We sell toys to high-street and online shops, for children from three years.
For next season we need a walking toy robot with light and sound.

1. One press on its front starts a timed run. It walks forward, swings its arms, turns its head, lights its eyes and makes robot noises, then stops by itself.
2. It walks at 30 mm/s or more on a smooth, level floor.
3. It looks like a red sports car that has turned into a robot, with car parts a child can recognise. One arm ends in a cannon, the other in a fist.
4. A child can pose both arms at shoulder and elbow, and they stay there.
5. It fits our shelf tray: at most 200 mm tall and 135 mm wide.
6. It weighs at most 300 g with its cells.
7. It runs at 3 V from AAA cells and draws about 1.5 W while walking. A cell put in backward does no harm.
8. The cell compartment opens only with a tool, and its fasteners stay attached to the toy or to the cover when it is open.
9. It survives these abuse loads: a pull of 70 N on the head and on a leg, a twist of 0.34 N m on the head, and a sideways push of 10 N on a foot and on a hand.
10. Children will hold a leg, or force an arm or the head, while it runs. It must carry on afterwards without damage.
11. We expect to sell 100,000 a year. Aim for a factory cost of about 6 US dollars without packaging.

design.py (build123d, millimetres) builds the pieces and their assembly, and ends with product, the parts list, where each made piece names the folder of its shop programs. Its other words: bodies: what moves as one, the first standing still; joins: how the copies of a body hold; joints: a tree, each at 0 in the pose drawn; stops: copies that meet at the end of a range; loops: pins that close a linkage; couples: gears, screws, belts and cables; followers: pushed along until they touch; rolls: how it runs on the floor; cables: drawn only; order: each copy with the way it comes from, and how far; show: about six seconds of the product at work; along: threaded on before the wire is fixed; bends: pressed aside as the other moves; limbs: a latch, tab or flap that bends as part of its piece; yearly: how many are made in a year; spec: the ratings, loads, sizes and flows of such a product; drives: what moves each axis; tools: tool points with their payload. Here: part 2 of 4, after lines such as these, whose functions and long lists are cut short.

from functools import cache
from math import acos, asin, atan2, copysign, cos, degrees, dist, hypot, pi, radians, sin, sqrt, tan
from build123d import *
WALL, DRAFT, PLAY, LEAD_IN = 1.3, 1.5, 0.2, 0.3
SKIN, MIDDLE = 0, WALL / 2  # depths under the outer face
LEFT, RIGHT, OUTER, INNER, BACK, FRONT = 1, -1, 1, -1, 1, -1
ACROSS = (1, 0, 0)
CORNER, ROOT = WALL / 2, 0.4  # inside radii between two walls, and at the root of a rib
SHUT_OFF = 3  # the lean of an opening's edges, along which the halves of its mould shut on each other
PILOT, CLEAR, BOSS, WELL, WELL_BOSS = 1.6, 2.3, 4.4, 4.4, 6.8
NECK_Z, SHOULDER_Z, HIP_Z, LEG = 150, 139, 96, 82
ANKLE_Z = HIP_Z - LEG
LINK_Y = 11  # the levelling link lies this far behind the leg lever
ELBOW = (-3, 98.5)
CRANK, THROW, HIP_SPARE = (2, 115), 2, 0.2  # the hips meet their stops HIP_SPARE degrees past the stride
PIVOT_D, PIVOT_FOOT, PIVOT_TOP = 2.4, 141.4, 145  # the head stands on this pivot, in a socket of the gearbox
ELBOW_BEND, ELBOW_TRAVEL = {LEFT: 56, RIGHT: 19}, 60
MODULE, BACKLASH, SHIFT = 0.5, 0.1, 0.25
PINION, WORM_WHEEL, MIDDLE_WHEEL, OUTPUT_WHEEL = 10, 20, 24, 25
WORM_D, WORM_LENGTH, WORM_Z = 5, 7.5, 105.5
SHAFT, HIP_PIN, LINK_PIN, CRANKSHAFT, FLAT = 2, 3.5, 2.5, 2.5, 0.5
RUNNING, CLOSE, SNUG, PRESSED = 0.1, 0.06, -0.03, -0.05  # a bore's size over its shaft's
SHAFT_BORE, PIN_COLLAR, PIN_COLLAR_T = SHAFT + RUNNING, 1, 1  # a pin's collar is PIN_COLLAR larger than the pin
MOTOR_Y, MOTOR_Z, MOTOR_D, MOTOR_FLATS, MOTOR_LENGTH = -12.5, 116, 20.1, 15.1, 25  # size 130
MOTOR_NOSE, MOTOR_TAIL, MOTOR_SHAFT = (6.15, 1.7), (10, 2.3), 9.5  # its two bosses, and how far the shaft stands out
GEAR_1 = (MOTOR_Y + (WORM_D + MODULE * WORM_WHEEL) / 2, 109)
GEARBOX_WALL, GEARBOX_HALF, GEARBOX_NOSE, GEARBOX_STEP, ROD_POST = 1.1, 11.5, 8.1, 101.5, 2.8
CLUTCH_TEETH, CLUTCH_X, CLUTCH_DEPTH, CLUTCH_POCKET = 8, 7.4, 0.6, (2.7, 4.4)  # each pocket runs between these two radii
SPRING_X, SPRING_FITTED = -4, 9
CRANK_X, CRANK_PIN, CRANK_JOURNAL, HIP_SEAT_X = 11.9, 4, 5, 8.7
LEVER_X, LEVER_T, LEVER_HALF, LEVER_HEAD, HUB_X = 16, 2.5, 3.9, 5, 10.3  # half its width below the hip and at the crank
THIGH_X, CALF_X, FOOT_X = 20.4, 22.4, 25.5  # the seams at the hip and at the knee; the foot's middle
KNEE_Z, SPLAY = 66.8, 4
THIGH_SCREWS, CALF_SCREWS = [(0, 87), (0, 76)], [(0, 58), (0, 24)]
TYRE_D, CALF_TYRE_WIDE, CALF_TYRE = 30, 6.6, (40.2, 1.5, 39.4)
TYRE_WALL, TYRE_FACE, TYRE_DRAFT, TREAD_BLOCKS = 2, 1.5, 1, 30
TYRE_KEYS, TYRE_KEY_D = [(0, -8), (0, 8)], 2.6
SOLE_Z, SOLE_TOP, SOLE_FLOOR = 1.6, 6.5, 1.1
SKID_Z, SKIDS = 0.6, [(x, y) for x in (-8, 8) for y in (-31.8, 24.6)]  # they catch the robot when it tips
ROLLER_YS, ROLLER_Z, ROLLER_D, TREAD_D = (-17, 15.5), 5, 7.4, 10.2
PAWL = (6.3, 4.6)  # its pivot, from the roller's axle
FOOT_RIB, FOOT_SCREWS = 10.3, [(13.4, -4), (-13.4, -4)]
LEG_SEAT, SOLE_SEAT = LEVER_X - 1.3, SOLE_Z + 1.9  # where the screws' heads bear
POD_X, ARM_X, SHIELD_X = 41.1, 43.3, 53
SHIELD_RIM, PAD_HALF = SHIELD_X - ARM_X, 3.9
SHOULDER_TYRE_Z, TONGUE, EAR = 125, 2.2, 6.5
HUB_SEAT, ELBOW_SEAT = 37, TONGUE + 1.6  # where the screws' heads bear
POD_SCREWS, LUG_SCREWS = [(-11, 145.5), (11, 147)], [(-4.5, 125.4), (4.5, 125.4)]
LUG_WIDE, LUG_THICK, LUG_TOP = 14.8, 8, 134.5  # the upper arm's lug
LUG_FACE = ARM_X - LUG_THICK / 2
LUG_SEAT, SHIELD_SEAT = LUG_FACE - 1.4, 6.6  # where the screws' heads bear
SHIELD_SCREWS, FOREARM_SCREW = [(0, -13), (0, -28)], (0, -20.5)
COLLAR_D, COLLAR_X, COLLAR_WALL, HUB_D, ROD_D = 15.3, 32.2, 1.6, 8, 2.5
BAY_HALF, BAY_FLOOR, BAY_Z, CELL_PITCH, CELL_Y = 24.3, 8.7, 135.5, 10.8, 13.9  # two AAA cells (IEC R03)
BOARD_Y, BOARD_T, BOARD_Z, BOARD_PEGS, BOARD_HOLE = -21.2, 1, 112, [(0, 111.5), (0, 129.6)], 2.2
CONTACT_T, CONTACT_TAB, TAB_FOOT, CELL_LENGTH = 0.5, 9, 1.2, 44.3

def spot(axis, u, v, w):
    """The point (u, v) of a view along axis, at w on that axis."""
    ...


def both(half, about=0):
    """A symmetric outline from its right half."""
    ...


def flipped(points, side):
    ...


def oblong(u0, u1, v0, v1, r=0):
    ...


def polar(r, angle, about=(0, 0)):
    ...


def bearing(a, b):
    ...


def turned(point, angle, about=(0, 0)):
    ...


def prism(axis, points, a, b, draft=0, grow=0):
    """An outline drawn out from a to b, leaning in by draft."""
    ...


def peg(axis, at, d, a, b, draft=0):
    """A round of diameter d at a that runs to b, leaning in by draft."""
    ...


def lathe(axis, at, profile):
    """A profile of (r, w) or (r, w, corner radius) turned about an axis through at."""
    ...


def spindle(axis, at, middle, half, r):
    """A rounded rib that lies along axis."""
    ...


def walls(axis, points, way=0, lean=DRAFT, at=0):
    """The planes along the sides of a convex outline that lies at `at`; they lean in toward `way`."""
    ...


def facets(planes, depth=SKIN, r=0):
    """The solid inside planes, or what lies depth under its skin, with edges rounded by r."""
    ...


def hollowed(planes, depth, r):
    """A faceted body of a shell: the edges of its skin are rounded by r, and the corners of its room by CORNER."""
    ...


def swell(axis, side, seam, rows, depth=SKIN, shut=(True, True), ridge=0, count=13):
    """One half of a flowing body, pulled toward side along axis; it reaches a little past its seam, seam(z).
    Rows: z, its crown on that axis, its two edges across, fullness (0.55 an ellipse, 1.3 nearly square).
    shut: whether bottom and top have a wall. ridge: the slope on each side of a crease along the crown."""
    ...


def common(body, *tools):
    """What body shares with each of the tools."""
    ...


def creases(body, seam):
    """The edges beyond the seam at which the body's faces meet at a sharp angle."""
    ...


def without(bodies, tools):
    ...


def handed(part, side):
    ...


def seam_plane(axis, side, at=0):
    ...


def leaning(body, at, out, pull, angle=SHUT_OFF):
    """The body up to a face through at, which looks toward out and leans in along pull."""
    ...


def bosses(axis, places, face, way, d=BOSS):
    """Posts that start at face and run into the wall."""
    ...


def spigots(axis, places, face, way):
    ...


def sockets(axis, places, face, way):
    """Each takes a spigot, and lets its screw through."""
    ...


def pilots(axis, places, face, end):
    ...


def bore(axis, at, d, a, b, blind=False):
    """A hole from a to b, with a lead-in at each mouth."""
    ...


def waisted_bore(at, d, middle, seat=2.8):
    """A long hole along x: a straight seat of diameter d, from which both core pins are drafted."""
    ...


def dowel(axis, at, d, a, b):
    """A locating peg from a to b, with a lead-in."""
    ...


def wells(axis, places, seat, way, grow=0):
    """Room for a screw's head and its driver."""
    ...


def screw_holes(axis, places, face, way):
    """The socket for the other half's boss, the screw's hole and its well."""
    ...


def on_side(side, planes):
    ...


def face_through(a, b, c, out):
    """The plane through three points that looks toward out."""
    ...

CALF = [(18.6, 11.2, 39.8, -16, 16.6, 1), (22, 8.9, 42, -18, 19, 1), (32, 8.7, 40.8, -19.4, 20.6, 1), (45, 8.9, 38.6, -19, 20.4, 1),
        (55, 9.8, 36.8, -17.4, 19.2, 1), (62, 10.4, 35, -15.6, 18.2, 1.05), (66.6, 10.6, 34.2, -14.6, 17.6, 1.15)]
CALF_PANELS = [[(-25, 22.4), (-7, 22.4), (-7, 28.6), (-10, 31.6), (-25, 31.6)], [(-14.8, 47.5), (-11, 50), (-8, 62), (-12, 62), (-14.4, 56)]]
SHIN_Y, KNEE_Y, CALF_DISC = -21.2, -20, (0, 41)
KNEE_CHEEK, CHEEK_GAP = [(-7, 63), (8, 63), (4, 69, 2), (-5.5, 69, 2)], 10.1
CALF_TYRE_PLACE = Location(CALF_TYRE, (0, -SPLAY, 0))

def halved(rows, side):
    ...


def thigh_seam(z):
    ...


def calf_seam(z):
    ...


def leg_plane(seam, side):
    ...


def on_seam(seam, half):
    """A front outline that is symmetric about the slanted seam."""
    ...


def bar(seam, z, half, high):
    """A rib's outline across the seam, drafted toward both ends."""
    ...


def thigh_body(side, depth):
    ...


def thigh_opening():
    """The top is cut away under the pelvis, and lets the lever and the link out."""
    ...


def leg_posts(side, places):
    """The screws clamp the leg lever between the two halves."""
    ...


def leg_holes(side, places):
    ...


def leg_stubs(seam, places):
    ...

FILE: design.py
@cache
def thigh_half(side):
    """A rounded shell with five square and two pointed ribs across its front."""
    ribs = [prism("y", bar(thigh_seam, z, 4.2, 2), -16, 0) for z in (90.4, 93.2, 96, 98.6)]
    ribs += [prism("y", bar(thigh_seam, 100.7, 4.2, 1), -16, -1)] * (side == OUTER)
    ribs += [prism("y", on_seam(thigh_seam, [(0, z - 0.9), (3, z - 0.6), (4.8, z), (3, z + 0.6), (0, z + 0.9)]), -16, 0)
             for z in (78.8, 83.4)]
    with BuildPart() as part:
        add(thigh_body(side, SKIN))
        add(common(thigh_body(side, -0.6), *ribs))
        add(without([thigh_body(side, WALL)], leg_posts(side, THIGH_SCREWS)), mode=Mode.SUBTRACT)
        split(bisect_by=leg_plane(thigh_seam, side))
        if side == OUTER:
            add(leg_stubs(thigh_seam, THIGH_SCREWS))
        add(leg_holes(side, THIGH_SCREWS) + thigh_opening()[:1 + (side == INNER)], mode=Mode.SUBTRACT)
    return part.part


@cache
def calf_bodies(side, depth):
    """Calf, shin plate, knee pad and, outside, the wheel arch."""
    knee = walls("y", on_seam(calf_seam, [(0, 49.6), (6.4, 50.2), (10.6, 59.4), (5.8, 75.2), (0, 75.5)]), FRONT, 9, -14)
    knee += walls("x", [(-9, 44), (-16.2, 47), (KNEE_Y - 0.6, 56.4), (KNEE_Y + 1, 72), (-16.4, 77), (-9, 77)], side, 2.5, calf_seam(64))
    shin = walls("y", on_seam(calf_seam, [(0, 19.2), (4.6, 19.6), (11.4, 33), (11, 43.8), (8, 46.8), (0, 47.1)]), FRONT, 35, SHIN_Y + 2)
    shin += walls("x", [(-13, 18), (SHIN_Y + 2.6, 18), (SHIN_Y, 33), (SHIN_Y, 50), (-13, 50)], side, 2.5, calf_seam(36))
    shin += walls("y", on_seam(calf_seam, [(0, 19.1), (4.7, 19.5), (11.5, 33), (11.1, 43.9), (8.1, 46.9), (0, 47.2)]))
    bodies = [swell("x", side, calf_seam, halved(CALF, side), depth, (False, False)), facets(shin, depth, 0.4),
              facets(knee, depth, 0.8)]
    if side == OUTER:  # the wheel arch; its rim falls away toward the top
        face = Plane((-depth, 0, 0), z_dir=(-1, 0, 0)) if depth else Plane((1.9, 0, 0), z_dir=(-1, 0, -0.1))
        r, x = 18.8 - depth, CALF_TYRE[0]
        arch = lathe("x", CALF_TYRE[1:], [(0, CALF_X), (r, CALF_X), (r - 0.3, x + 1 - depth / 3, 6), (r - 2.8, x + 5.4), (0, x + 5.4)])
        bodies.append(arch.split(Plane(CALF_TYRE_PLACE * face.location)))
    else:  # the hollow behind the ribbed wheel
        bodies.append(peg("x", CALF_DISC, 24.4 - 2 * depth, 12, 8.32 + depth * 0.9, 5))
    return bodies


def calf_tyre_seat():
    return CALF_TYRE_PLACE * peg("x", (0, 0), TYRE_D + 0.5, 0, 8, -5)


def calf_tyre_holes():
    """For the tyre's screw and its two keys; the seat is open on each side of them."""
    windows = without([peg("x", (0, 0), TYRE_D - 5, -WALL - 0.3, 1)], [prism("x", oblong(-3, 3, -15, 15), -3, 2)])
    holes = [peg("x", (0, 0), CLEAR, -3, 1), *(peg("x", at, TYRE_KEY_D + RUNNING, -3, 1) for at in TYRE_KEYS)]
    return [CALF_TYRE_PLACE * hole for hole in holes + list(windows)]


def thigh_way(side):
    """The knee pad's back is open, where the thigh stands."""
    return prism("x", [(-13.2, 62), (0, 62), (0, 80), (-14.6, 80), (-13.2, 68)], CALF_X - side * 2, CALF_X + side * 9.4, SHUT_OFF)


@cache
def calf_half(side):
    """Bars and ribs on the shin, a disc on the knee, a cheek beside it, a raised cuff and side panel, and a ribbed wheel on the inner side."""
    seam = calf_seam
    shin_y = lambda z: SHIN_Y + max(33 - z, 0) * 2.6 / 15
    details = [spindle("x", (SHIN_Y + 0.3, z), seam(z), 7, 1.2) for z in (36.6, 41.8)]
    details += [spindle("x", (shin_y(z) + 0.2, z), seam(z), 3 + (z - 22) * 0.08, 0.7)
                for z in (21.4, 23.1, 24.8, 26.5, 28.2, 29.9, 31.6)]
    details += [spindle("x", (y, z), seam(z), half, 0.6) for y, z, half in ((-19.6, 54.4, 4.4), (-18.6, 52.2, 3.6))]
    details += [lathe("y", (seam(KNEE_Z), KNEE_Z),
                      [(0, KNEE_Y + 1.6), (3.8, KNEE_Y + 1.6), (3.7, KNEE_Y - 0.1), (2.9, KNEE_Y - 0.2), (2.5, KNEE_Y - 0.9, 0.5),
                       (0, KNEE_Y - 1.1)]),
                prism("y", bar(seam, 46, 2.7, 2), SHIN_Y + 3, SHIN_Y - 0.2)]
    details.append(prism("x", KNEE_CHEEK, CALF_X + side * CHEEK_GAP, CALF_X + side * (CHEEK_GAP + 1.6), 8))
    details += common(swell("x", side, seam, halved(CALF, side), -0.5, (False, False)),
                      *(Pos(seam(0), 0, 0) * Rot(0, -SPLAY, 0) * prism("x", panel, side * 3, side * 22, 0.6)
                        for panel in CALF_PANELS))
    if side == INNER:
        details.append(lathe("x", CALF_DISC,
                             [(0, 10), (13, 10), (12.4, 7.6, 0.5), (9.6, 7.6), (9.2, 8.3), (4, 8.3), (3.6, 7.6), (0, 7.6)]))
        details += [prism("x", [turned((y, CALF_DISC[1] + z), 20 * k, CALF_DISC) for y, z, _ in oblong(5, 8.6, -0.5, 0.5)], 8.5, 7.8,
                          10) for k in range(18)]
    holes, posts = leg_holes(side, CALF_SCREWS), leg_posts(side, CALF_SCREWS)
    if side == OUTER:  # a gusset above and below each long boss carries a pull on the calf to the lever
        holes += [calf_tyre_seat(), *calf_tyre_holes()]
        posts += [prism("x", oblong(y - 0.45, y + 0.45, z - 4.2, z + 4.2), CALF_X, CALF_X + 25, -0.55) for y, z in CALF_SCREWS]
    with BuildPart() as part:
        add(calf_bodies(side, SKIN))
        add(details)
        add(without(calf_bodies(side, WALL), posts), mode=Mode.SUBTRACT)
        add(thigh_way(side), mode=Mode.SUBTRACT)
        split(bisect_by=leg_plane(seam, side))
        if side == OUTER:
            add(leg_stubs(seam, CALF_SCREWS))
        add(holes, mode=Mode.SUBTRACT)
    return part.part


def make_left_thigh_outer():
    return thigh_half(OUTER)


def make_left_thigh_inner():
    return thigh_half(INNER)


def make_right_thigh_outer():
    return handed(thigh_half(OUTER), RIGHT)


def make_right_thigh_inner():
    return handed(thigh_half(INNER), RIGHT)


def make_left_calf_outer():
    return calf_half(OUTER)


def make_left_calf_inner():
    return calf_half(INNER)


def make_right_calf_outer():
    return handed(calf_half(OUTER), RIGHT)


def make_right_calf_inner():
    return handed(calf_half(INNER), RIGHT)


def tyre_body(width, depth=SKIN):
    r, face = TYRE_D / 2 - depth, width - depth * TYRE_FACE / TYRE_WALL
    return lathe("x", (0, 0), [(0, 0), (r, 0), (r - face * tan(radians(TYRE_DRAFT)), face - 0.3, 2.4 - depth), (10, face), (0, face)])


def tread_step(start, depth, width):
    """What a zigzag step takes off the tread, from start to the outer face."""
    r, pitch = TYRE_D / 2, 360 / TREAD_BLOCKS
    tooth = prism("z", [(start + 1.1, -1.3), (start + 1.1, 1.3), (start, 0)], r - 2, r + 1)
    teeth = [tooth.rotate(Axis.X, pitch * k) for k in range(TREAD_BLOCKS)]
    return without([peg("x", (0, 0), TYRE_D + 4, start + 1, width + 1), *teeth],
                   [peg("x", (0, 0), TYRE_D - 2 * depth, 0, width + 2, TYRE_DRAFT)])


def tyre(width, screws, hub, steps=()):
    """A cup with a block tread and a five-spoke rim."""
    r = TYRE_D / 2
    groove = [(r - 1, -0.4), (r + 1, -0.7), (r + 1, 0.7), (r - 1, 0.4)]
    grooves = [prism("x", [turned(p, 360 * k / TREAD_BLOCKS) for p in groove], max(width - 6.5, 1.2), width + 1, -1)
               for k in range(TREAD_BLOCKS)]
    window = [(4, -1, 0.4), (9.2, -3.9, 0.6), (9.9, 0), (9.2, 3.9, 0.6), (4, 1, 0.4)]
    windows = [prism("x", [turned(p, 72 * k + 90) for p in window], width - 0.35, width + 1) for k in range(5)]
    with BuildPart() as part:
        add(tyre_body(width))
        add(without([tyre_body(width, TYRE_WALL)], [peg("x", at, BOSS, hub, width, -0.55) for at in screws]), mode=Mode.SUBTRACT)
        for start, depth in steps:  # zigzag grooves would not leave the mould, so they are steps
            add(tread_step(start, depth, width), mode=Mode.SUBTRACT)
        add(grooves + windows, mode=Mode.SUBTRACT)
    return part.part


def make_calf_tyre():
    """Two keys stand in the calf, so that a twist does not reach its screw."""
    with BuildPart() as part:
        add(tyre(CALF_TYRE_WIDE, [(0, 0)], 0))
        add([peg("x", at, TYRE_KEY_D, 0, CALF_TYRE_WIDE - 1, -0.55) for at in TYRE_KEYS])
        add([dowel("x", at, TYRE_KEY_D, 0, -WALL - LEAD_IN) for at in TYRE_KEYS])
        add(pilots("x", [(0, 0)], -0.1, CALF_TYRE_WIDE - 1.1), mode=Mode.SUBTRACT)
    return part.part


# ---------------------------------------------------------------- feet
SOLE = [(12.6, -34, 0.8), (13.4, -29.4), (15.9, -27.6, 1), (17.7, -13, 12), (17.7, 19, 6), (13.5, 26.6, 3)]
INSTEP_Z = ANKLE_Z + SHAFT_BORE / 2 + WALL


def foot_pins():
    """Height and place of everything that the sole's ribs carry and the upper shuts in."""
    return [(0, ANKLE_Z), (LINK_Y, ANKLE_Z)] + [(y, ROLLER_Z) for y in ROLLER_YS] + [(y + PAWL[0], ROLLER_Z + PAWL[1])
            for y in ROLLER_YS]


def rib_steps(gap=0):
    """The line on which the ribs of sole and upper meet: through the rollers' axles, and over the other pins."""
    (toe, heel), top = ROLLER_YS, SHAFT_BORE / 2
    pawl = ROLLER_Z + PAWL[1] + top
    return [(toe - 4, ROLLER_Z), (toe + 3 - gap, ROLLER_Z), (toe + 3.3 - gap, pawl), (-6.6 - gap, pawl), (-6.3 - gap, ANKLE_Z + top),
            (heel - 2.2 + gap, ANKLE_Z + top),
            (heel - 2 + gap, ROLLER_Z), (heel + 3 - gap, ROLLER_Z), (heel + 3.3 - gap, pawl), (heel + 8.5, pawl)]


def foot_ribs(section, sides):
    """A rib on each side of the rollers, from its drafted section and its outlines seen from the side."""
    left = common(prism("y", section, -30, 30), *(prism("x", side, FOOT_RIB - 1, 13) for side in sides))
    return [handed(rib, hand) for rib in left for hand in (LEFT, RIGHT)]


def roller_windows():
    return [prism("z", oblong(-FOOT_RIB, FOOT_RIB, y - 5.5, y + 5.5, 0.3), 0, SOLE_Z + 2) for y in ROLLER_YS]


def sole_body(depth):
    plan = [(x, y, r[0]) if r and r[0] > 2 * depth else (x, y) for x, y, *r in SOLE] if depth == WALL else SOLE
    body = prism("z", both(plan), SOLE_TOP, SOLE_Z + depth * SOLE_FLOOR / WALL, 4, -depth)
    return body.fillet(CORNER, body.edges().group_by(Axis.Z)[0]) if depth == WALL else body


def make_sole():
    """A tray with a window for each roller; its two ribs carry the ankle pins, axles and pawls."""
    steps, floor = rib_steps(), SOLE_Z + SOLE_FLOOR
    rib = steps + [(steps[-1][0] + 0.1, SOLE_Z + 1), (steps[0][0] - 0.1, SOLE_Z + 1)]
    section = [(-0.5, 2), (2.2, 2), (2.2, floor), (1.7, floor, ROOT), (1.45, 16), (0.2, 16), (0.01, floor, ROOT), (-0.5, floor)]
    ribs = foot_ribs([(FOOT_RIB + x, *rest) for x, *rest in section], [rib])
    notches = [prism("x", [(y - SHAFT_BORE / 2, z - SHAFT_BORE / 2, 1), (y + SHAFT_BORE / 2, z - SHAFT_BORE / 2, 1),
                           (y + 1.1, z + 2), (y - 1.1, z + 2)], -13, 13) for y, z in foot_pins()]
    with BuildPart() as part:
        add(sole_body(SKIN))
        add(without([sole_body(WALL)], [peg("z", at, WELL_BOSS, SOLE_Z + 4, 0, -1) for at in FOOT_SCREWS]
                    + [prism("z", oblong(-5, 5, -36, -31), 0, 9, 1)]), mode=Mode.SUBTRACT)
        add(ribs + [peg("z", at, 3, SOLE_Z + 0.5, SKID_Z, 10) for at in SKIDS])
        add([prism("z", oblong(-3.4, 3.4, -36, -32.6), SOLE_TOP + 1, 0, -3), *roller_windows(), *notches], mode=Mode.SUBTRACT)
        add(wells("z", FOOT_SCREWS, SOLE_SEAT, -1) + [peg("z", at, CLEAR, 0, 6) for at in FOOT_SCREWS]
            + [peg("z", at, BOSS, SOLE_SEAT + WALL, 16, -1) for at in FOOT_SCREWS], mode=Mode.SUBTRACT)
    return part.part


@cache
def foot_bodies(depth):
    """Instep, toe cap, two toe blocks and the bridge between them."""
    base = SOLE_TOP
    instep = walls("z", both([(11.8, -26.6), (14.6, -24), (16.4, -12), (16.4, 19), (12.6, 26)]), 1, 4, base)
    instep += walls("x", [(-29, 2), (32, 2), (32, 10), (15, INSTEP_Z), (-6, INSTEP_Z), (-24.4, 14.8), (-29, 6)])
    instep += [face_through((hand * 11.6, -25, 14.6), (hand * 12.8, -11, 16.6), (hand * 15.6, -19, 8), (hand, 0, 0.3))
               for hand in (LEFT, RIGHT)]
    toes = walls("z", oblong(4.1, 11.5, -33, -21), 1, 4, base) + walls("x", [(-36, 2), (-20, 2), (-20, 14.6), (-36, 10)])
    bridge = walls("z", oblong(-9, 9, -32.2, -21), 1, 8, base) + walls("x", [(-36, 2), (-20, 2), (-20, 11.8), (-36, 9.4)])
    cap = walls("z", both([(12.6, -28.4), (14.2, -25.6), (14.2, -19)]), 1, 10, base) + walls("x", [(-36, 2), (-18, 2), (-18, 14.6), (-36, 12.8)])
    return [hollowed(instep, depth, 0.9), hollowed(cap, depth, 0.7), hollowed(bridge, depth, 0.5),
            *(hollowed(on_side(hand, toes), depth, 0.6) for hand in (LEFT, RIGHT))]


def foot_opening():
    return prism("z", oblong(-FOOT_RIB, FOOT_RIB, -10.4, LINK_Y + 3.4, 1), 12.5, 18, -1)


def make_foot():
    """The upper, with ribbed side plates and the ankle's collar; its ribs shut the sole's bearings."""
    steps = rib_steps(0.2)
    lines = steps[:4], steps[5:] + [(SOLE[-1][1], steps[-1][1])]
    section = [(FOOT_RIB + 0.25, 4), (FOOT_RIB + 1.45, 4), (FOOT_RIB + 1.7, 19), (FOOT_RIB, 19)]
    caps = foot_ribs(section, [line + [(line[-1][0] + 0.3, 19), (line[0][0] - 0.3, 19)] for line in lines])
    ear = walls("x", [(-13, 3), (12, 3), (8, 18), (-3, 18), (-10, 12)]) + walls("y", [(15.2, 2), (18, 2), (17.2, 19), (15, 19)])
    rail = walls("z", [(14.6, -26.6), (15.7, -26.6), (17.5, -13), (17.5, -6), (15.6, -6)], 1, 3, SOLE_TOP)
    rail += walls("x", [(-28, 3), (-5, 3), (-5, 12), (-28, 7.2)])
    details = [facets(on_side(hand, planes), r=0.4) for hand in (LEFT, RIGHT) for planes in (ear, rail)]
    details += [prism("z", flipped(oblong(17, 18.9, y - 1, y + 1, 0.5), hand), 5, top, 3) for hand in (LEFT, RIGHT)
                for y, top in ((-4, 12.6), (-1, 14), (2, 14), (5, 12.6))]
    collar = both([(0, 12.5), (6, 12.1, 5), (8.4, 10.8), (9.7, 10.8), (9.7, 12, 0.5), (6.5, 13.6, 6), (0, 14)])
    details.append(prism("z", [(x, -y, *r) for x, y, *r in collar], 15.4, 21.5, 1.5))
    axles = [peg("x", (y, ROLLER_Z), SHAFT_BORE, -13, 13) for y in ROLLER_YS]
    with BuildPart() as part:
        add(foot_bodies(SKIN))
        add(details)
        add(without(foot_bodies(WALL), caps + bosses("z", FOOT_SCREWS, SOLE_TOP, 1, BOSS - 0.2)), mode=Mode.SUBTRACT)
        split(bisect_by=seam_plane("z", 1, SOLE_TOP))
        add([peg("z", at, BOSS - 0.3, SOLE_TOP + 0.5, SOLE_SEAT + WALL) for at in FOOT_SCREWS])
        add([cap.split(seam_plane("z", -1, SOLE_TOP + 0.5)) for cap in caps])  # their half-round seats stand on the axles
        add([foot_opening(), *axles, *pilots("z", FOOT_SCREWS, SOLE_Z + 3, 12.5)], mode=Mode.SUBTRACT)
    return part.part


# ---------------------------------------------------------------- arms
POD = [(128.2, 34.9, 57.2, -21, 20.5, 1.15), (137, 34.2, 56.6, -21.3, 21, 1.15), (143, 33.6, 55.4, -20, 20.6, 1.15),
       (149.5, 32.8, 53, -16.2, 19.4, 1.15),
       (153.8, 33, 50.2, -10, 18, 1.15), (156.1, 34, 48.2, -3, 16.6, 1.1), (157.6, 36.4, 45.6, 6.5, 14, 1)]
ARM_CAP_Z = 121


@cache
def pod_bodies(side, depth):
    bodies = [swell("x", side, lambda z: POD_X, halved(POD, side), depth, count=15)]
    if side == OUTER:
        if depth > SKIN:  # the floor rises inside, since the mould shuts off in line with it across the wheel arch
            bodies = [leaning(*bodies, (POD_X, 0, POD[0][0] + 0.11 + depth), (0, 0, -1), (1, 0, 0))]
        arch = lathe("x", (0, SHOULDER_TYRE_Z),
                     [(0, 50), (20.4 - depth, 50), (20 - depth, 56.4 - depth / 2, 4), (17 - depth / 2, 60.2 - depth, 2),
                      (0, 60.2 - depth)])
        return bodies + [arch.split(Plane((54, 0, POD[0][0] + 1.1 + depth), z_dir=(-0.14, 0, 1))).split(Plane((60.2 - depth, 0, 131),
                z_dir=(-1, 0, -0.17)))]
    drum = peg("x", (0, SHOULDER_TYRE_Z), 28 - 2 * depth, POD_X + 0.6, 36.4 + depth, 2)
    drum = drum.split(Plane((POD_X, 0, ARM_CAP_Z + 0.2 + depth), z_dir=(0.03, 0, 1)))
    return bodies + [drum]


def hub_key(grow=0):
    """The end of the detent hub: a round with two flats."""
    return common(peg("x", (0, 0), HUB_D - 0.1 + 2 * grow, COLLAR_X - 1, 35.5, 0.7),
                  prism("x", oblong(-2.6, 2.6, -6, 6), COLLAR_X - 1.5, 37, 0.7, grow))[0]


def wheel_arch():
    return peg("x", (0, SHOULDER_TYRE_Z), TYRE_D + 0.5, POD_X - 1, 62, -0.7)


def lug_way():
    return prism("x", oblong(-LUG_WIDE / 2, LUG_WIDE / 2, ARM_CAP_Z - 1, SHOULDER_TYRE_Z), LUG_FACE, POD_X + 1, -1, PLAY)


@cache
def pod_half(side):
    """A car's wing with a raised panel, three ribs and three steps. The inner half is keyed to the hub and carries the arm."""
    seam, axle = lambda z: POD_X, (0, SHOULDER_TYRE_Z)
    skin = lambda rise: swell("x", side, seam, halved(POD, side), -rise, count=15)
    panel = prism("y", [(37.2, 135.6), (POD_X, 135.3), (48.4, 135.6, 0.5), (49.2, 148, 2), (POD_X, 149.6), (36.8, 149.2, 0.6)], -25, -8)
    ribs = [prism("y", [(38.6, z - 0.5), (POD_X, z - 0.65), (47.4, z - 0.5), (47.4, z + 0.5), (POD_X, z + 0.65), (38.6, z + 0.5)], -25,
                  -8) for z in (137.6, 139.8, 142)]
    steps = [prism("x", oblong(y - 1.2, y + 1.2, 148.5, 160), POD_X - side, POD_X + side * 16, 1) for y in (-3, 2, 7)]
    details = common(skin(0.5), panel, *steps) + common(skin(1.1), *ribs)
    if side == OUTER:
        posts = bosses("x", POD_SCREWS, POD_X, OUTER)
        holes = [wheel_arch(), *pilots("x", POD_SCREWS, POD_X - 1, 50.5)]
    else:
        details += [peg("x", (0, SHOULDER_Z), COLLAR_D, 35.2, COLLAR_X + 0.2, 2)]
        details += [prism("x", [turned((y, SHOULDER_TYRE_Z + z), a, axle) for y, z, _ in oblong(-14.4, -13, -0.5, 0.5)], POD_X + 0.5,
                          38.2) for a in (-8, 0, 8)]
        posts = bosses("x", POD_SCREWS, POD_X, INNER, WELL_BOSS) + bosses("x", LUG_SCREWS, LUG_FACE, INNER, WELL_BOSS)
        posts += [peg("x", (0, SHOULDER_Z), 10.6, HUB_SEAT, 30, -1)]
        # The arm's lug lies on two ribs, which lead its side loads to the hub
        posts += [prism("x", oblong(y - 0.75, y + 0.75, z, SHOULDER_Z + 2), LUG_FACE, 30, -0.55) for y, z in LUG_SCREWS]
        holes = screw_holes("x", POD_SCREWS, POD_X, INNER) + wells("x", LUG_SCREWS, LUG_SEAT, INNER)
        holes += [peg("x", at, CLEAR, POD_X, LUG_SEAT - 1) for at in LUG_SCREWS]
        holes += [Pos(0, 0, SHOULDER_Z) * hub_key(0.05), peg("x", (0, SHOULDER_Z), CLEAR, 35, 38)]
    with BuildPart() as part:
        add(pod_bodies(side, SKIN))
        add(details)
        add(without(pod_bodies(side, WALL), posts), mode=Mode.SUBTRACT)
        split(bisect_by=seam_plane("x", side, POD_X))
        if side == INNER:
            add(lug_way(), mode=Mode.SUBTRACT)
        add(spigots("x", POD_SCREWS, POD_X, OUTER) if side == OUTER else spigots("x", LUG_SCREWS, LUG_FACE, INNER))
        add(holes, mode=Mode.SUBTRACT)
    return part.part


def make_left_pod_outer():
    return pod_half(OUTER)


def make_left_pod_inner():
    return pod_half(INNER)


def make_right_pod_outer():
    return handed(pod_half(OUTER), RIGHT)


def make_right_pod_inner():
    return handed(pod_half(INNER), RIGHT)


SHOULDER_TYRE_X, SHOULDER_TYRE_WIDE = POD_X + 0.5, 18.6


def tyre_gaps():
    """Where the upper arm comes out of the shoulder tyre, and the part of its barrel that the pod hides."""
    return [prism("x", oblong(-18, 18, -18, ARM_CAP_Z - SHOULDER_TYRE_Z + 0.6), -1, 11.6, SHUT_OFF),
            prism("x", oblong(-18, 18, 6.2, 18), -1, 13, SHUT_OFF)]


def make_shoulder_tyre():
    """Its two bosses are the nuts of the arm's lug."""
    screws, hub = [(y, z - SHOULDER_TYRE_Z) for y, z in LUG_SCREWS], LUG_FACE + LUG_THICK - SHOULDER_TYRE_X
    with BuildPart() as part:
        add(tyre(SHOULDER_TYRE_WIDE, screws, hub, ((3.5, 0.22), (8.5, 0.44))))
        add(spigots("x", screws, hub, OUTER))
        add(tyre_gaps() + pilots("x", screws, hub - 1, SHOULDER_TYRE_WIDE - 1.4), mode=Mode.SUBTRACT)
    return part.part


@cache
def upper_arm_bodies(side, depth):
    cap = walls("x", [(-16.2, 114.6), (8.4, 114.6), (8, ARM_CAP_Z), (-14.6, ARM_CAP_Z), (-16, 119.4)], side, 2)
    cap += walls("z", flipped([(-3, -19), (4.6, -19), (9.5, -13), (9.3, -4), (7.2, 12), (-3, 12)], side))
    arm = walls("x", [(-13.6, 119), (-13.6, 108.4), (-9.8, 99.6), (4.4, 99.6), (6.2, 108), (6.4, 119)], side, 2.5)
    arm += walls("y", flipped([(-3, 96), (4.3, 96), (7.2, 120), (-3, 120)], side))
    lug = walls("x", both([(LUG_WIDE / 2, 117), (LUG_WIDE / 2, LUG_TOP - 2), (LUG_WIDE / 2 - 2, LUG_TOP)]), side)
    lug += walls("y", flipped(oblong(-3, LUG_THICK / 2, 110, 140), side))
    return [facets(cap, depth, 1.2), facets(arm, depth, 1.2), facets(lug, depth)]


def elbow_relief(side, grow=0):
    return peg("x", ELBOW, 2 * (EAR + 0.3 + grow), -side, side * 10, -1)


ELBOW_KEY = 45  # each of the forearm's two keys spans this angle in a keyway that stops it at both ends


def upper_arm_half(side):
    """Both arms take the same two halves. The tongue is the elbow; two screws clamp the box lug between pod and tyre."""
    y, z = ELBOW
    tongue = [(y - 5.8, z + 6), (y - 5.8, z - 5.8, 5.7), (y + 5.8, z - 5.8, 5.7), (y + 5.8, z + 6)]
    keyway = [ELBOW, *(polar(4.2, 90 - ELBOW_KEY / 2 - ELBOW_TRAVEL + k * (ELBOW_KEY + ELBOW_TRAVEL) / 6, ELBOW) for k in range(7))]
    pins = [(-8.6, 112), (2.4, 112), (0, LUG_TOP - 2.8)]
    with BuildPart() as part:
        add(upper_arm_bodies(side, SKIN))
        add([spindle("x", (-15.8, 117.6), 0, 5.4, 1),
             lathe("x", (-3.4, 110.6), [(0, side * 5.4), (3.9, side * 5.4), (3.6, side * 7.3, 0.4), (2.4, side * 7.3),
                                        (2.2, side * 6.9), (0, side * 6.9)])])
        add(elbow_relief(side), mode=Mode.SUBTRACT)
        add(without(upper_arm_bodies(side, WALL),
                    [peg("x", ELBOW, 2 * (EAR + 1.8), -side * 4, side * 10, -1), *bosses("x", pins, 0, side, 3.8),
                     *bosses("x", LUG_SCREWS, 0, side, BOSS + 0.6)]), mode=Mode.SUBTRACT)
        add(prism("x", tongue, -side, side * TONGUE))
        split(bisect_by=seam_plane("x", side))
        add([peg("x", at, 1.7, 0.5, -2.5) if side == OUTER else peg("x", at, 1.8, 1, -2.9) for at in pins],
            mode=Mode.ADD if side == OUTER else Mode.SUBTRACT)
        add([peg("x", ELBOW, BOSS + PLAY, -3, 3), *(prism("x", [turned(p, a, ELBOW) for p in keyway], -3, 3) for a in (0, 180)),
             *sockets("x", LUG_SCREWS, side * LUG_THICK / 2, -side)], mode=Mode.SUBTRACT)
    return part.part


def make_upper_arm_left_half():
    return upper_arm_half(OUTER)


def make_upper_arm_right_half():
    return upper_arm_half(INNER)


# The forearms hang from their own origin, the elbow.
def elbow_ear(side, wide):
    return prism("x", [(-3.4, -8.5), (EAR - 0.3, -8.5), (EAR, EAR, EAR - 0.2), (-EAR, EAR, EAR - 0.2), (-EAR, -3.4, 6), (-3.4, -5.4)],
                 side * TONGUE, side * wide, 2)


def shield_sockets():
    return sockets("x", SHIELD_SCREWS, SHIELD_RIM, INNER)

def forearm_half(side, skin, details, room, wide, pad_end, cuts):
    """The elbow's screw squeezes the upper arm's tongue between the two ears; a second screw shuts the shell.
    The outer half has a pad, onto which the shield is screwed from inside."""
    posts = bosses("x", [FOREARM_SCREW], 0, side, BOSS if side == OUTER else WELL_BOSS)
    keys = [[polar(r, a + way * ELBOW_KEY / 2) for r, way in ((1.5, -1), (4, -1), (4, 1), (1.5, 1))] for a in (90, 270)]
    tip = 2 * PLAY - TONGUE  # short of the other ear, so that the screw squeezes the tongue
    if side == OUTER:
        details = details + [prism("x", oblong(-PAD_HALF, PAD_HALF, pad_end, -8.4, 2), 7.1, SHIELD_RIM, 4)]
        posts += bosses("x", SHIELD_SCREWS, SHIELD_SEAT, OUTER, BOSS + 0.6)
        holes = [*pilots("x", [(0, 0)], -TONGUE, 5.2), *pilots("x", [FOREARM_SCREW], -1, 6.4), *shield_sockets()]
    else:
        holes = screw_holes("x", [FOREARM_SCREW], 0, INNER) + wells("x", [(0, 0)], -ELBOW_SEAT, INNER)
        holes += [peg("x", (0, 0), CLEAR, 0, -5)]
    with BuildPart() as part:
        add(skin + [elbow_ear(side, wide)])
        add(details)
        add(without(room, posts), mode=Mode.SUBTRACT)
        split(bisect_by=seam_plane("x", side))
        if side == OUTER:
            add(spigots("x", [FOREARM_SCREW], 0, OUTER) + [peg("x", (0, 0), BOSS, TONGUE + 0.5, tip)])
            add([prism("x", key, TONGUE + 0.1, tip + 0.1, 0.55) for key in keys])
        add(holes + cuts, mode=Mode.SUBTRACT)
    return part.part


MUZZLE_Z, MUZZLE_D = -38.5, 15.2
MUZZLE_TOP = MUZZLE_Z - 0.05


def barrel(depth):
    r = lambda radius: radius - depth
    rings = [(r(8.7), -14.6), (r(9), -14.9), (r(9.2), -21.4), (r(9.45), -21.7), (r(9.3), -28.6),
             (r(9), -28.9)] if not depth else [(r(9.2), -22, 30)]
    return lathe("z", (0, 0), [(0, -6 - depth), (1, -6 - depth), (r(7.3), -6.25 - depth), (r(8.4), -9.6, 4), *rings,
                               (r(MUZZLE_D / 2 + 0.1), MUZZLE_Z + 0.15 + depth), (4, MUZZLE_Z + depth), (0, MUZZLE_Z + depth)])


def muzzle_socket(grow=0):
    return peg("z", (0, 0), 9.1 + 2 * grow, MUZZLE_Z - 0.5, MUZZLE_Z + 3)


def cannon_half(side):
    """A ringed barrel with a rail on top, and a studded box and a port on the inner side."""
    rail = walls("y", both([(0, -43.4), (3, -43.2), (3.1, -25.5), (1.6, -23.6), (0, -23.4)]))
    rail += walls("z", [(0, -10.5), (5, -10), (5, -6.6), (0, -6.3), (-5, -6.6), (-5, -10)])
    details, cuts = [facets(rail, r=0.6)], [muzzle_socket()]
    if side == INNER:
        details += [facets(walls("x", oblong(-4.2, 4.2, -34.5, -12), INNER, 8, -8) + walls("y", oblong(-10.2, -6.6, -40, 0)), r=0.6)]
        details += [lathe("x", (-1, z), [(0, -9.5), (1.3, -9.5), (1, -11.2, 0.6), (0, -11.3)]) for z in (-27, -31.6)]
        details += [peg("x", (0, 0), 8, -6, -7.1, 10), peg("x", (-1.6, -14.4), 3.2, -9.4, -10.9, 8)]
    return forearm_half(side, [barrel(SKIN)], details, [barrel(WALL)], 6.6, -36.4, cuts)


def make_cannon_outer():
    return handed(cannon_half(OUTER), RIGHT)


def make_cannon_inner():
    return handed(cannon_half(INNER), RIGHT)


def rail_notch():
    floor = MUZZLE_Z - 5.15
    notch = prism("z", oblong(-4, 4, -12, -6.1), MUZZLE_Z + 1, floor, 0.55)
    for x, y, out in ((3.25, 0, (1, 0, 0)), (-3.25, 0, (-1, 0, 0)), (0, -11, (0, -1, 0))):
        notch = leaning(notch, (x, y, floor), out, (0, 0, -1))
    return notch


def make_muzzle():
    """A grooved band and a fluted cone, down which the barrel's seam runs on; its spigot is bonded into the barrel."""
    r, top = MUZZLE_D / 2, MUZZLE_TOP
    band = [prism("z", [turned(p, a) for p in oblong(r - 0.45, r + 1, -0.5, 0.5)], top + 1, top - 7.4, -1)
            for a in (0, 35, 70, 110, 145, 180, 215, 325)]
    flutes = [prism("z", [turned(p, a) for p in oblong(5, 7, -0.55, 0.55)], top - 8.6, top - 15, -3) for a in range(15, 360, 60)]
    line = [(r - 0.2, top - 5.4), (5.85, top - 8.4), (4.55, top - 13.6), (9, top - 13.6), (9, top - 5.4)]
    seam = [prism("x", flipped(line, way), -0.2, 0.2) for way in (FRONT, BACK)]
    with BuildPart() as part:
        add(lathe("z", (0, 0), [(3.1, top + 2.6), (4.4, top + 2.6), (4.5, top), (r, top), (r - 0.15, top - 6, 0.8), (6.1, top - 8.4),
                                (4.9, top - 13.2, 0.5), (3.7, top - 13.2),
                                (3.3, top - 11.8), (0, top - 11.8), (0, top - 10.3), (2.8, top - 10.3)]))
        add(band + flutes + seam + [rail_notch()], mode=Mode.SUBTRACT)
    return part.part


@cache
def fist_bodies(side, depth):
    arm = walls("x", [(-6.8, -6), (-8.4, -11), (-8.8, -31), (-7, -34), (6.4, -34), (8, -11), (6.8, -6)], side, 3)
    arm += walls("y", [(-3, 0), (8.5, 0), (9.3, -36), (-3, -36)] if side == OUTER else [(3, 0), (-7.2, 0), (-3.8, -36), (3, -36)])
    hand = walls("x", [(-7.4, -29.5), (-9.6, -34), (-9.6, -43), (-8, -44.6), (7, -44.6), (8.2, -42), (8.2, -34), (6, -29.5)], side, 3)
    hand += walls("y", [(-3, -28), (5.6, -28), (9, -37), (8.6, -43), (5, -46), (-3, -46)] if side == OUTER else [(3, -28), (-4.4, -28),
            (-5.6, -41), (-4, -46), (3, -46)])
    return [facets(arm, depth, 1.3), facets(hand, depth, 1.4)]


def fist_opening():
    return prism("y", [(-1.2, -34.8, 0.3), (0, -34.7), (3.5, -34.9, 0.3), (3.5, -41.9, 0.3), (0, -42.1), (-1.2, -42, 0.3)], -12, 12)


def fist_half(side):
    """Forearm with a ribbed plate, and a fist of four jointed fingers and a thumb round a rectangular opening."""
    knuckle, joint, wide = (9.1, 6.6, 8.8) if side == OUTER else (6.6, 3.2, 7.8)
    fingers = []
    for y in (-7.6, -3.1, 1.4, 5.9):
        tip = -47.2 + abs(y + 1) * 0.1
        fingers.append(facets(walls("x", oblong(y - 2.3, y + 2.3, tip, -39), side, 1.5) + walls("y", flipped(
            [(-3, -50), (joint - 2, -49), (joint, -46), (joint, -38), (-3, -38)], side)), r=1.9))
        fingers.append(facets(walls("x", oblong(y - 2.05, y + 2.05, tip + 0.5, -39.3), side, 1.5) + walls("y", flipped(
            [(-3, -50), (knuckle - 5, -48.4), (knuckle - 1.6, -45.6), (knuckle, -42.6), (knuckle, -38), (-3, -38)], side)), r=1.6))
    plate = facets(walls("y", both([(0, -25.4), (4.6, -25.2), (5.3, -12.4), (0, -12.2)]), FRONT, 30, -8.4)
                   + walls("z", [(0, -9.5), (7, -9.1), (7, -7.4), (-7, -7.4), (-7, -9.1)]), r=0.3)
    details = fingers + [plate] + [spindle("x", (-9.3, z), 0, 2.5, 0.6) for z in (-16.4, -19.4)]
    if side == INNER:
        details += [facets(walls("x", oblong(-4.6, 4, -30, -9), INNER, 15, -5.4)
                           + walls("y", [(-7.6, -8), (-5.3, -31), (-3.5, -31), (-5.8, -8)]), r=0.4)]
        details += [facets(walls("x", oblong(-8.6, -2.4, z - 1.4, z + 1.4), INNER, 3, -4) + walls("y", oblong(x, -3.6, -50, 0)), r=1)
                    for x, z in ((-5.8, -34.6), (-6.2, -37.2))]
    dish = peg("x", (0, 0), 8.4, side * 6, side * 10, -12)
    return forearm_half(side, fist_bodies(side, SKIN), details, fist_bodies(side, WALL), wide, -32.4, [fist_opening(), dish])


def make_forearm_outer():
    return fist_half(OUTER)


def make_forearm_inner():
    return fist_half(INNER)


SHIELD = [(3, 7, 3), (-7, 6, 2), (-12.6, -6, 6), (-12, -44, 4), (-4, -53, 1.5), (9.4, -52.6, 1.5), (11, -20, 20)]


def shield_body(depth):
    x, crown = SHIELD_RIM, 230
    door = prism("x", SHIELD, x - 0.5 * bool(depth), x + 9, 2, -depth)
    bowed = peg("y", (x + 7.5 - crown, -21), 2 * (crown - depth), -20, 20)
    planes = walls("x", [p[:2] for p in SHIELD], OUTER, 50, x + 5.2) + walls("y", oblong(x - 4, x + 12, -70, 20))[1::2]
    return common(common(door, bowed)[0], facets(planes, depth))[0]


def shield_notch():
    x, top, front, back = SHIELD_RIM, 9, -15, -1
    notch = prism("y", [(x - 1, -9.2), (x + 4.4, -6.6), (x + 4.4, top), (x - 1, top)], front, back)
    for y, out in ((front, (0, -1, 0)), (back, (0, 1, 0)), (back, (0, 0, 1))):
        notch = leaning(notch, (x, y, top), out, (1, 0, 0))
    return notch


def shield(side):
    """A car door; its two bosses and their cross ribs stand on the forearm's pad. The right one's rim is cut back at the top."""
    x = SHIELD_RIM
    ribs = [prism("x", oblong(-PAD_HALF, PAD_HALF, z - 0.5, z + 0.5), x, x + 9, -0.55) for _, z in SHIELD_SCREWS]
    with BuildPart() as part:
        add(shield_body(SKIN))
        add(without([shield_body(WALL)], bosses("x", SHIELD_SCREWS, x, OUTER) + ribs), mode=Mode.SUBTRACT)
        add(spigots("x", SHIELD_SCREWS, x, OUTER))
        add(pilots("x", SHIELD_SCREWS, x - 1, x + 5.8), mode=Mode.SUBTRACT)
        add(prism("x", oblong(-7, -5, -27, -17, 0.9), x + 6.6, x + 8, 8))  # door handle
        if side == RIGHT:
            add(shield_notch(), mode=Mode.SUBTRACT)
    return handed(part.part, side)


def make_left_shield():
    return shield(LEFT)


def make_right_shield():
    return shield(RIGHT)


# ---------------------------------------------------------------- drive
def middle_gear_centre():
    a = MODULE * (PINION + MIDDLE_WHEEL) / 2
    b, d = MODULE * (PINION + OUTPUT_WHEEL) / 2, hypot(CRANK[0] - GEAR_1[0], CRANK[1] - GEAR_1[1])
    return polar(a, bearing(GEAR_1, CRANK) - degrees(acos((a * a + d * d - b * b) / (2 * a * d))), GEAR_1)


GEAR_2 = middle_gear_centre()
GEARBOX = [(BOARD_Y, 109, 2), (BOARD_Y, 142.6, 2), (-3.5, 142.6, 2), (-3.5, 133, 0.5), (3.8, 133, 3), (4.6, 124.2, 2), (11.3, 118.4, 5),
           (11.3, 101.6, 1), (LINK_Y + 3, 98.6, 2), (LINK_Y + 3, 93.4, 3), (6.6, 85.2, 3), (0, 85.2, 3), (-13.4, 96.2, 3), (-17.2, 104, 3)]
HIP_PINS = {(0, HIP_Z): (HIP_PIN, PRESSED), (LINK_Y, HIP_Z): (LINK_PIN, SNUG)}  # each with its fit in the gearbox
HUB_END, WHEEL_FACE, FIRST_PINION_END = -3, 1.1, 3.8  # along x
MIDDLE_HUB_END, MIDDLE_FACE, MIDDLE_PINION_END = 0, (1.7, 3.7), 7.6
OUTPUT_BACK, OUTPUT_HUB = 5.4, 4.2  # as it slips, the output gear clears the first pinion and the middle wheel with all end play taken up
GEAR_HUB, GEAR_POST, GATE_POCKET = 5, {LEFT: 4.2, RIGHT: 5.2}, 3.8  # each hub runs on its post's rim, round a pocket for the gate's vestige
CLUTCH_RING_D, CLUTCH_RING_END, CRANK_D = 10.6, 10.2, 8.6


def gear_outline(count, shift, x):
    """The face of an involute spur gear on the x axis, 20 degrees, with a tooth on +y."""
    pitch, alpha = MODULE * count / 2, radians(20)
    base, tip, root = pitch * cos(alpha), pitch + MODULE * (0.9 + shift), pitch - MODULE * (1.25 - shift)
    involute = lambda angle: tan(angle) - angle
    thickness = MODULE * (pi / 2 + 2 * shift * tan(alpha)) - BACKLASH / 2
    half = lambda r: degrees(thickness / (2 * pitch) + involute(alpha) - involute(acos(min(base / r, 1))))
    start, edges = max(base, root), []
    for k in range(count):
        at = lambda r, way, tooth=k: spot("x", *polar(r, 360 * tooth / count + way * half(r)), x)
        edges += [Edge.make_three_point_arc(*(at(r, way) for r in (start, (start + tip) / 2, tip))) for way in (-1, 1)]
        edges += [Edge.make_line(at(tip, -1), at(tip, 1)), Edge.make_line(at(root, 1), at(root, -1, k + 1))]
        edges += [Edge.make_line(at(root, way), at(start, way)) for way in (-1, 1) if start > root]
    return Face(Wire(edges))


def in_mesh(angle, count, centre, other_count, other_centre):
    """The angle at which the other gear's teeth lie in this one's gaps."""
    line = bearing(centre, other_centre)
    return line + 180 + (180 - (angle - line) * count) / other_count


def worm_bore():
    return bore("z", (0, 0), SHAFT + PRESSED, WORM_LENGTH, MOTOR_Z - MOTOR_SHAFT - WORM_Z, blind=True)


def gear_bore(d, gated, end):
    """A running bore with one lead-in; the gate covers its other mouth."""
    return bore("x", (0, 0), d + RUNNING, end, gated - 1, blind=True)


def shaft_flat(a, b):
    """What a flat takes off the crankshaft between a and b."""
    return prism("x", oblong(-2, 2, CRANKSHAFT / 2 - FLAT, 3), a, b)


def flatted_bore(a, b, blind=False):
    """A D-hole that is pressed onto the crankshaft from its mouth at a."""
    high = CRANKSHAFT / 2 - FLAT
    flat = prism("y", [(a - 2, high + 2 + LEAD_IN), (a + LEAD_IN, high), (b + 2, high), (b + 2, 4), (a - 2, 4)], -3, 3)
    return without([bore("x", (0, 0), CRANKSHAFT + PRESSED, a, b, blind)], [flat])


def make_worm():
    """Single start, right hand; it is pressed on until the motor's shaft meets the floor of its bore."""
    lead, r, flank = pi * MODULE, WORM_D / 2, tan(radians(20))
    width = lambda radius: lead / 4 + 0.035 + (radius - r) * flank
    with BuildPart() as part:
        with BuildSketch():
            Circle(r + 0.9 * MODULE)
        extrude(amount=WORM_LENGTH)
        gap = Face(Wire.make_polygon([(q, 0, way * width(q))
                                      for q, way in ((r - 1.15 * MODULE, -1), (r + 0.6, -1), (r + 0.6, 1), (r - 1.15 * MODULE, 1))]))
        turn = Solid.sweep(gap, Wire([Edge.make_helix(lead, lead, r)]), is_frenet=True)
        for k in range(-1, 6):
            add(turn.translate((0, 0, k * lead)), mode=Mode.SUBTRACT)
        add(worm_bore(), mode=Mode.SUBTRACT)
    return part.part


def make_worm_wheel():
    with BuildPart() as part:
        extrude(gear_outline(WORM_WHEEL, 0, -WHEEL_FACE), 2 * WHEEL_FACE, dir=ACROSS)
        extrude(gear_outline(PINION, SHIFT, WHEEL_FACE), FIRST_PINION_END - WHEEL_FACE, dir=ACROSS)
        with BuildSketch(Plane.YZ):
            Circle(GEAR_HUB / 2)
        extrude(amount=HUB_END)
        add(gear_bore(SHAFT, HUB_END, FIRST_PINION_END), mode=Mode.SUBTRACT)
    return part.part


def make_middle_gear():
    near, far = MIDDLE_FACE
    with BuildPart() as part:
        extrude(gear_outline(MIDDLE_WHEEL, -SHIFT, near), far - near, dir=ACROSS)
        extrude(gear_outline(PINION, SHIFT, far), MIDDLE_PINION_END - far, dir=ACROSS)
        with BuildSketch(Plane.YZ.offset(near)):
            Circle(GEAR_HUB / 2)
        extrude(amount=MIDDLE_HUB_END - near, taper=0.6)
        add(gear_bore(SHAFT, MIDDLE_HUB_END, MIDDLE_PINION_END), mode=Mode.SUBTRACT)
    return part.part


def clutch_teeth(end_play=0):
    """Face teeth with flanks at 45 degrees: they ride out against the spring at about 37 mN m.
    The gear's are end_play short of each end of the ring's pockets."""
    inner, outer = CLUTCH_POCKET
    tooth = prism("y", [(CLUTCH_X - 0.2, -CLUTCH_DEPTH - 0.4), (CLUTCH_X + CLUTCH_DEPTH, -0.2), (CLUTCH_X + CLUTCH_DEPTH, 0.2),
                        (CLUTCH_X - 0.2, CLUTCH_DEPTH + 0.4)], inner + end_play, outer - end_play)
    return [tooth.rotate(Axis.X, 360 * k / CLUTCH_TEETH) for k in range(CLUTCH_TEETH)]


def make_output_gear():
    """Its hub seats the clutch's spring."""
    hub_end = SPRING_X + SPRING_FITTED
    with BuildPart() as part:
        extrude(gear_outline(OUTPUT_WHEEL, -SHIFT, OUTPUT_BACK), CLUTCH_X - OUTPUT_BACK, dir=ACROSS)
        with BuildSketch(Plane.YZ.offset(OUTPUT_BACK)):
            Circle(OUTPUT_HUB / 2)
        extrude(amount=hub_end - OUTPUT_BACK)
        add(clutch_teeth(PLAY))
        add(gear_bore(CRANKSHAFT, hub_end, CLUTCH_X), mode=Mode.SUBTRACT)
    return part.part


def make_clutch_ring():
    """It is pressed up to the shoulder where the crankshaft's flat ends, which sets the spring."""
    with BuildPart() as part:
        with BuildSketch(Plane.YZ.offset(CLUTCH_X)):
            Circle(CLUTCH_RING_D / 2)
        extrude(amount=CLUTCH_RING_END - CLUTCH_X, taper=1)
        add(clutch_teeth(), mode=Mode.SUBTRACT)
        add(flatted_bore(CLUTCH_X, CLUTCH_RING_END), mode=Mode.SUBTRACT)
    return part.part


def coil(outer, wire, length):
    with BuildPart() as part:
        with BuildSketch():
            Circle(outer / 2)
            Circle(outer / 2 - wire, mode=Mode.SUBTRACT)
        extrude(amount=length)
    return part.part


CLUTCH_SPRING, CELL_SPRING = (3.8, 0.5, SPRING_FITTED), (6, 0.5, 2 * (BAY_HALF - CONTACT_T) - CELL_LENGTH)  # outside, wire, fitted length


def make_clutch_spring():
    return coil(*CLUTCH_SPRING)


def make_cell_spring():
    return coil(*CELL_SPRING)


def steel_pin(d, length, collar=None):
    """collar: its diameter, and where it begins and ends."""
    with BuildPart() as part:
        Cylinder(d / 2, length)
        chamfer(part.edges().filter_by(GeomType.CIRCLE), LEAD_IN)
        if collar:
            add(peg("z", (0, 0), *collar))
    return part.part


FOOT_PIN_SEAT, FOOT_PIN_STOP = 5.6, FOOT_RIB - PLAY - PIN_COLLAR_T
# The crankshaft's collar seats the clutch's spring; the others are what their pins are pressed up to.
PINS = {"Crankshaft": (CRANKSHAFT, 29, (4.2, SPRING_X - 1, SPRING_X)), "Gear shaft": (SHAFT, 20), "Shoulder rod": (ROD_D, 54),
        "Hip pin": (HIP_PIN, 46, (HIP_PIN + PIN_COLLAR, -PIN_COLLAR_T / 2, PIN_COLLAR_T / 2)),
        "Link pin": (LINK_PIN, 38, (LINK_PIN + PIN_COLLAR, -PIN_COLLAR_T / 2, PIN_COLLAR_T / 2)),
        "Foot pin": (SHAFT, 24.4, (SHAFT + PIN_COLLAR, FOOT_PIN_STOP, FOOT_PIN_STOP + PIN_COLLAR_T))}
CRANKSHAFT_FLATS = [(-PINS["Crankshaft"][1] / 2, -CLUTCH_RING_END), (CLUTCH_X, PINS["Crankshaft"][1] / 2)]


def foot_pin_bore(at, middle):
    """The seat of a foot pin, and the recess of its collar."""
    return [waisted_bore(at, SHAFT + PRESSED, middle, FOOT_PIN_SEAT),
            peg("x", at, SHAFT + PIN_COLLAR + RUNNING, middle + FOOT_PIN_STOP, middle + FOOT_RIB + 1)]


def make_crankshaft():
    """Both ends have their flat on the same side, so the two cranks go on only with their pins 180 degrees apart."""
    with BuildPart() as part:
        add(steel_pin(*PINS["Crankshaft"]))
        add([Rot(0, -90, 0) * shaft_flat(*flat) for flat in CRANKSHAFT_FLATS], mode=Mode.SUBTRACT)
    return part.part


def make_gear_shaft():
    return steel_pin(*PINS["Gear shaft"])


def make_hip_pin():
    return steel_pin(*PINS["Hip pin"])


def make_link_pin():
    return steel_pin(*PINS["Link pin"])


def make_foot_pin():
    return steel_pin(*PINS["Foot pin"])


def make_shoulder_rod():
    return steel_pin(*PINS["Shoulder rod"])


def make_crank():
    """Its hub runs in the gearbox's wall, so that the shaft does not overhang."""
    hub_end = CLUTCH_RING_END + PLAY
    face = Plane.YZ.offset(LEVER_X - 0.3)
    with BuildPart() as part:
        with BuildSketch(face):
            Circle(CRANK_D / 2)
        extrude(amount=CRANK_X - face.origin.X, taper=1)
        with BuildSketch(Plane.YZ.offset(CRANK_X)):
            Circle(CRANK_JOURNAL / 2)
        extrude(amount=hub_end - CRANK_X)
        chamfer(part.faces().sort_by(Axis.X)[0].edges(), LEAD_IN)
        with BuildSketch(face), Locations((THROW, 0)):
            Circle(CRANK_PIN / 2)
        extrude(amount=LEVER_T + 0.4)
        chamfer(part.faces().sort_by(Axis.X)[-1].edges(), LEAD_IN)
        add(flatted_bore(hub_end, PINS["Crankshaft"][1] / 2, blind=True), mode=Mode.SUBTRACT)
    return part.part


def motor_can(grow=0):
    return common(peg("z", (0, 0), MOTOR_D + 2 * grow, 0, MOTOR_LENGTH),
                  prism("z", oblong(-11, 11, -MOTOR_FLATS / 2, MOTOR_FLATS / 2), -1, 27, grow=grow))[0]


def make_motor():
    """Size 130, shaft down; the origin is the middle of its front face."""
    with BuildPart() as part:
        add([motor_can(), peg("z", (0, 0), MOTOR_NOSE[0], 0, -MOTOR_NOSE[1]),
             peg("z", (0, 0), MOTOR_TAIL[0], MOTOR_LENGTH, MOTOR_LENGTH + MOTOR_TAIL[1])])
        add([prism("z", oblong(x - 0.2, x + 0.2, -0.8, 0.8), MOTOR_LENGTH, MOTOR_LENGTH + 3) for x in (-7.5, 7.5)])
        add(peg("z", (0, 0), SHAFT + 0.06, -2, MOTOR_LENGTH), mode=Mode.SUBTRACT)
    return part.part


def make_motor_shaft():
    with BuildPart() as part:
        with BuildSketch(Plane.XY.offset(-MOTOR_SHAFT)):
            Circle(SHAFT / 2)
        extrude(amount=MOTOR_LENGTH + MOTOR_SHAFT - 0.1)
        chamfer(part.edges().sort_by(Axis.Z)[0], LEAD_IN)
    return part.part


def gearbox_bodies(side, depth):
    """A box that steps in to its nose. Inside corners are rounded with half the wall, and the side's edge with one wall more."""
    nose, step, r = GEARBOX_NOSE - depth, GEARBOX_STEP + depth, GEARBOX_WALL / 2
    corner = Plane((side * 8.4, BOARD_Y + 0.15, 0), z_dir=(-side, 2, 0)).offset(depth)  # it clears the belly
    box = prism("x", GEARBOX, -side, side * (GEARBOX_HALF - depth), 1, tan(radians(1)) - depth)
    if depth == SKIN:
        box = box.fillet(r + GEARBOX_WALL, box.faces().sort_by(seam_plane("x", side).location.z_axis)[-1].edges())
    box = box.split(corner).cut(prism("y", flipped([(nose, 80), (13, 80), (13, step + 0.1), (nose, step)], side), -30, 30)).solid()
    if depth == SKIN:
        box = box.fillet(r, box.edges().filter_by_position(Axis.X, side * nose - 0.01, side * nose + 0.01))
    return [box.fillet(r, creases(box, seam_plane("x", side))) if depth == GEARBOX_WALL else box]


def motor_seats(side):
    at, top = (0, MOTOR_Y), MOTOR_Z + MOTOR_LENGTH
    tail = [peg("z", at, MOTOR_TAIL[0] + 0.1, top - 1, top + 3),
            prism("x", oblong(MOTOR_Y - 1.5, MOTOR_Y + 1.5, top - 1, top + 3), -side, side * 8.6, 0.7)]
    return [peg("z", at, MOTOR_NOSE[0] + 0.1, MOTOR_Z - 2, MOTOR_Z + 1),
            *(leaning(seat, (0, 0, top + 2), (0, 0, 1), (side, 0, 0)) for seat in tail)]


def pivot_socket():
    return bore("z", (0, 0), PIVOT_D + RUNNING, PIVOT_TOP, PIVOT_FOOT, blind=True)
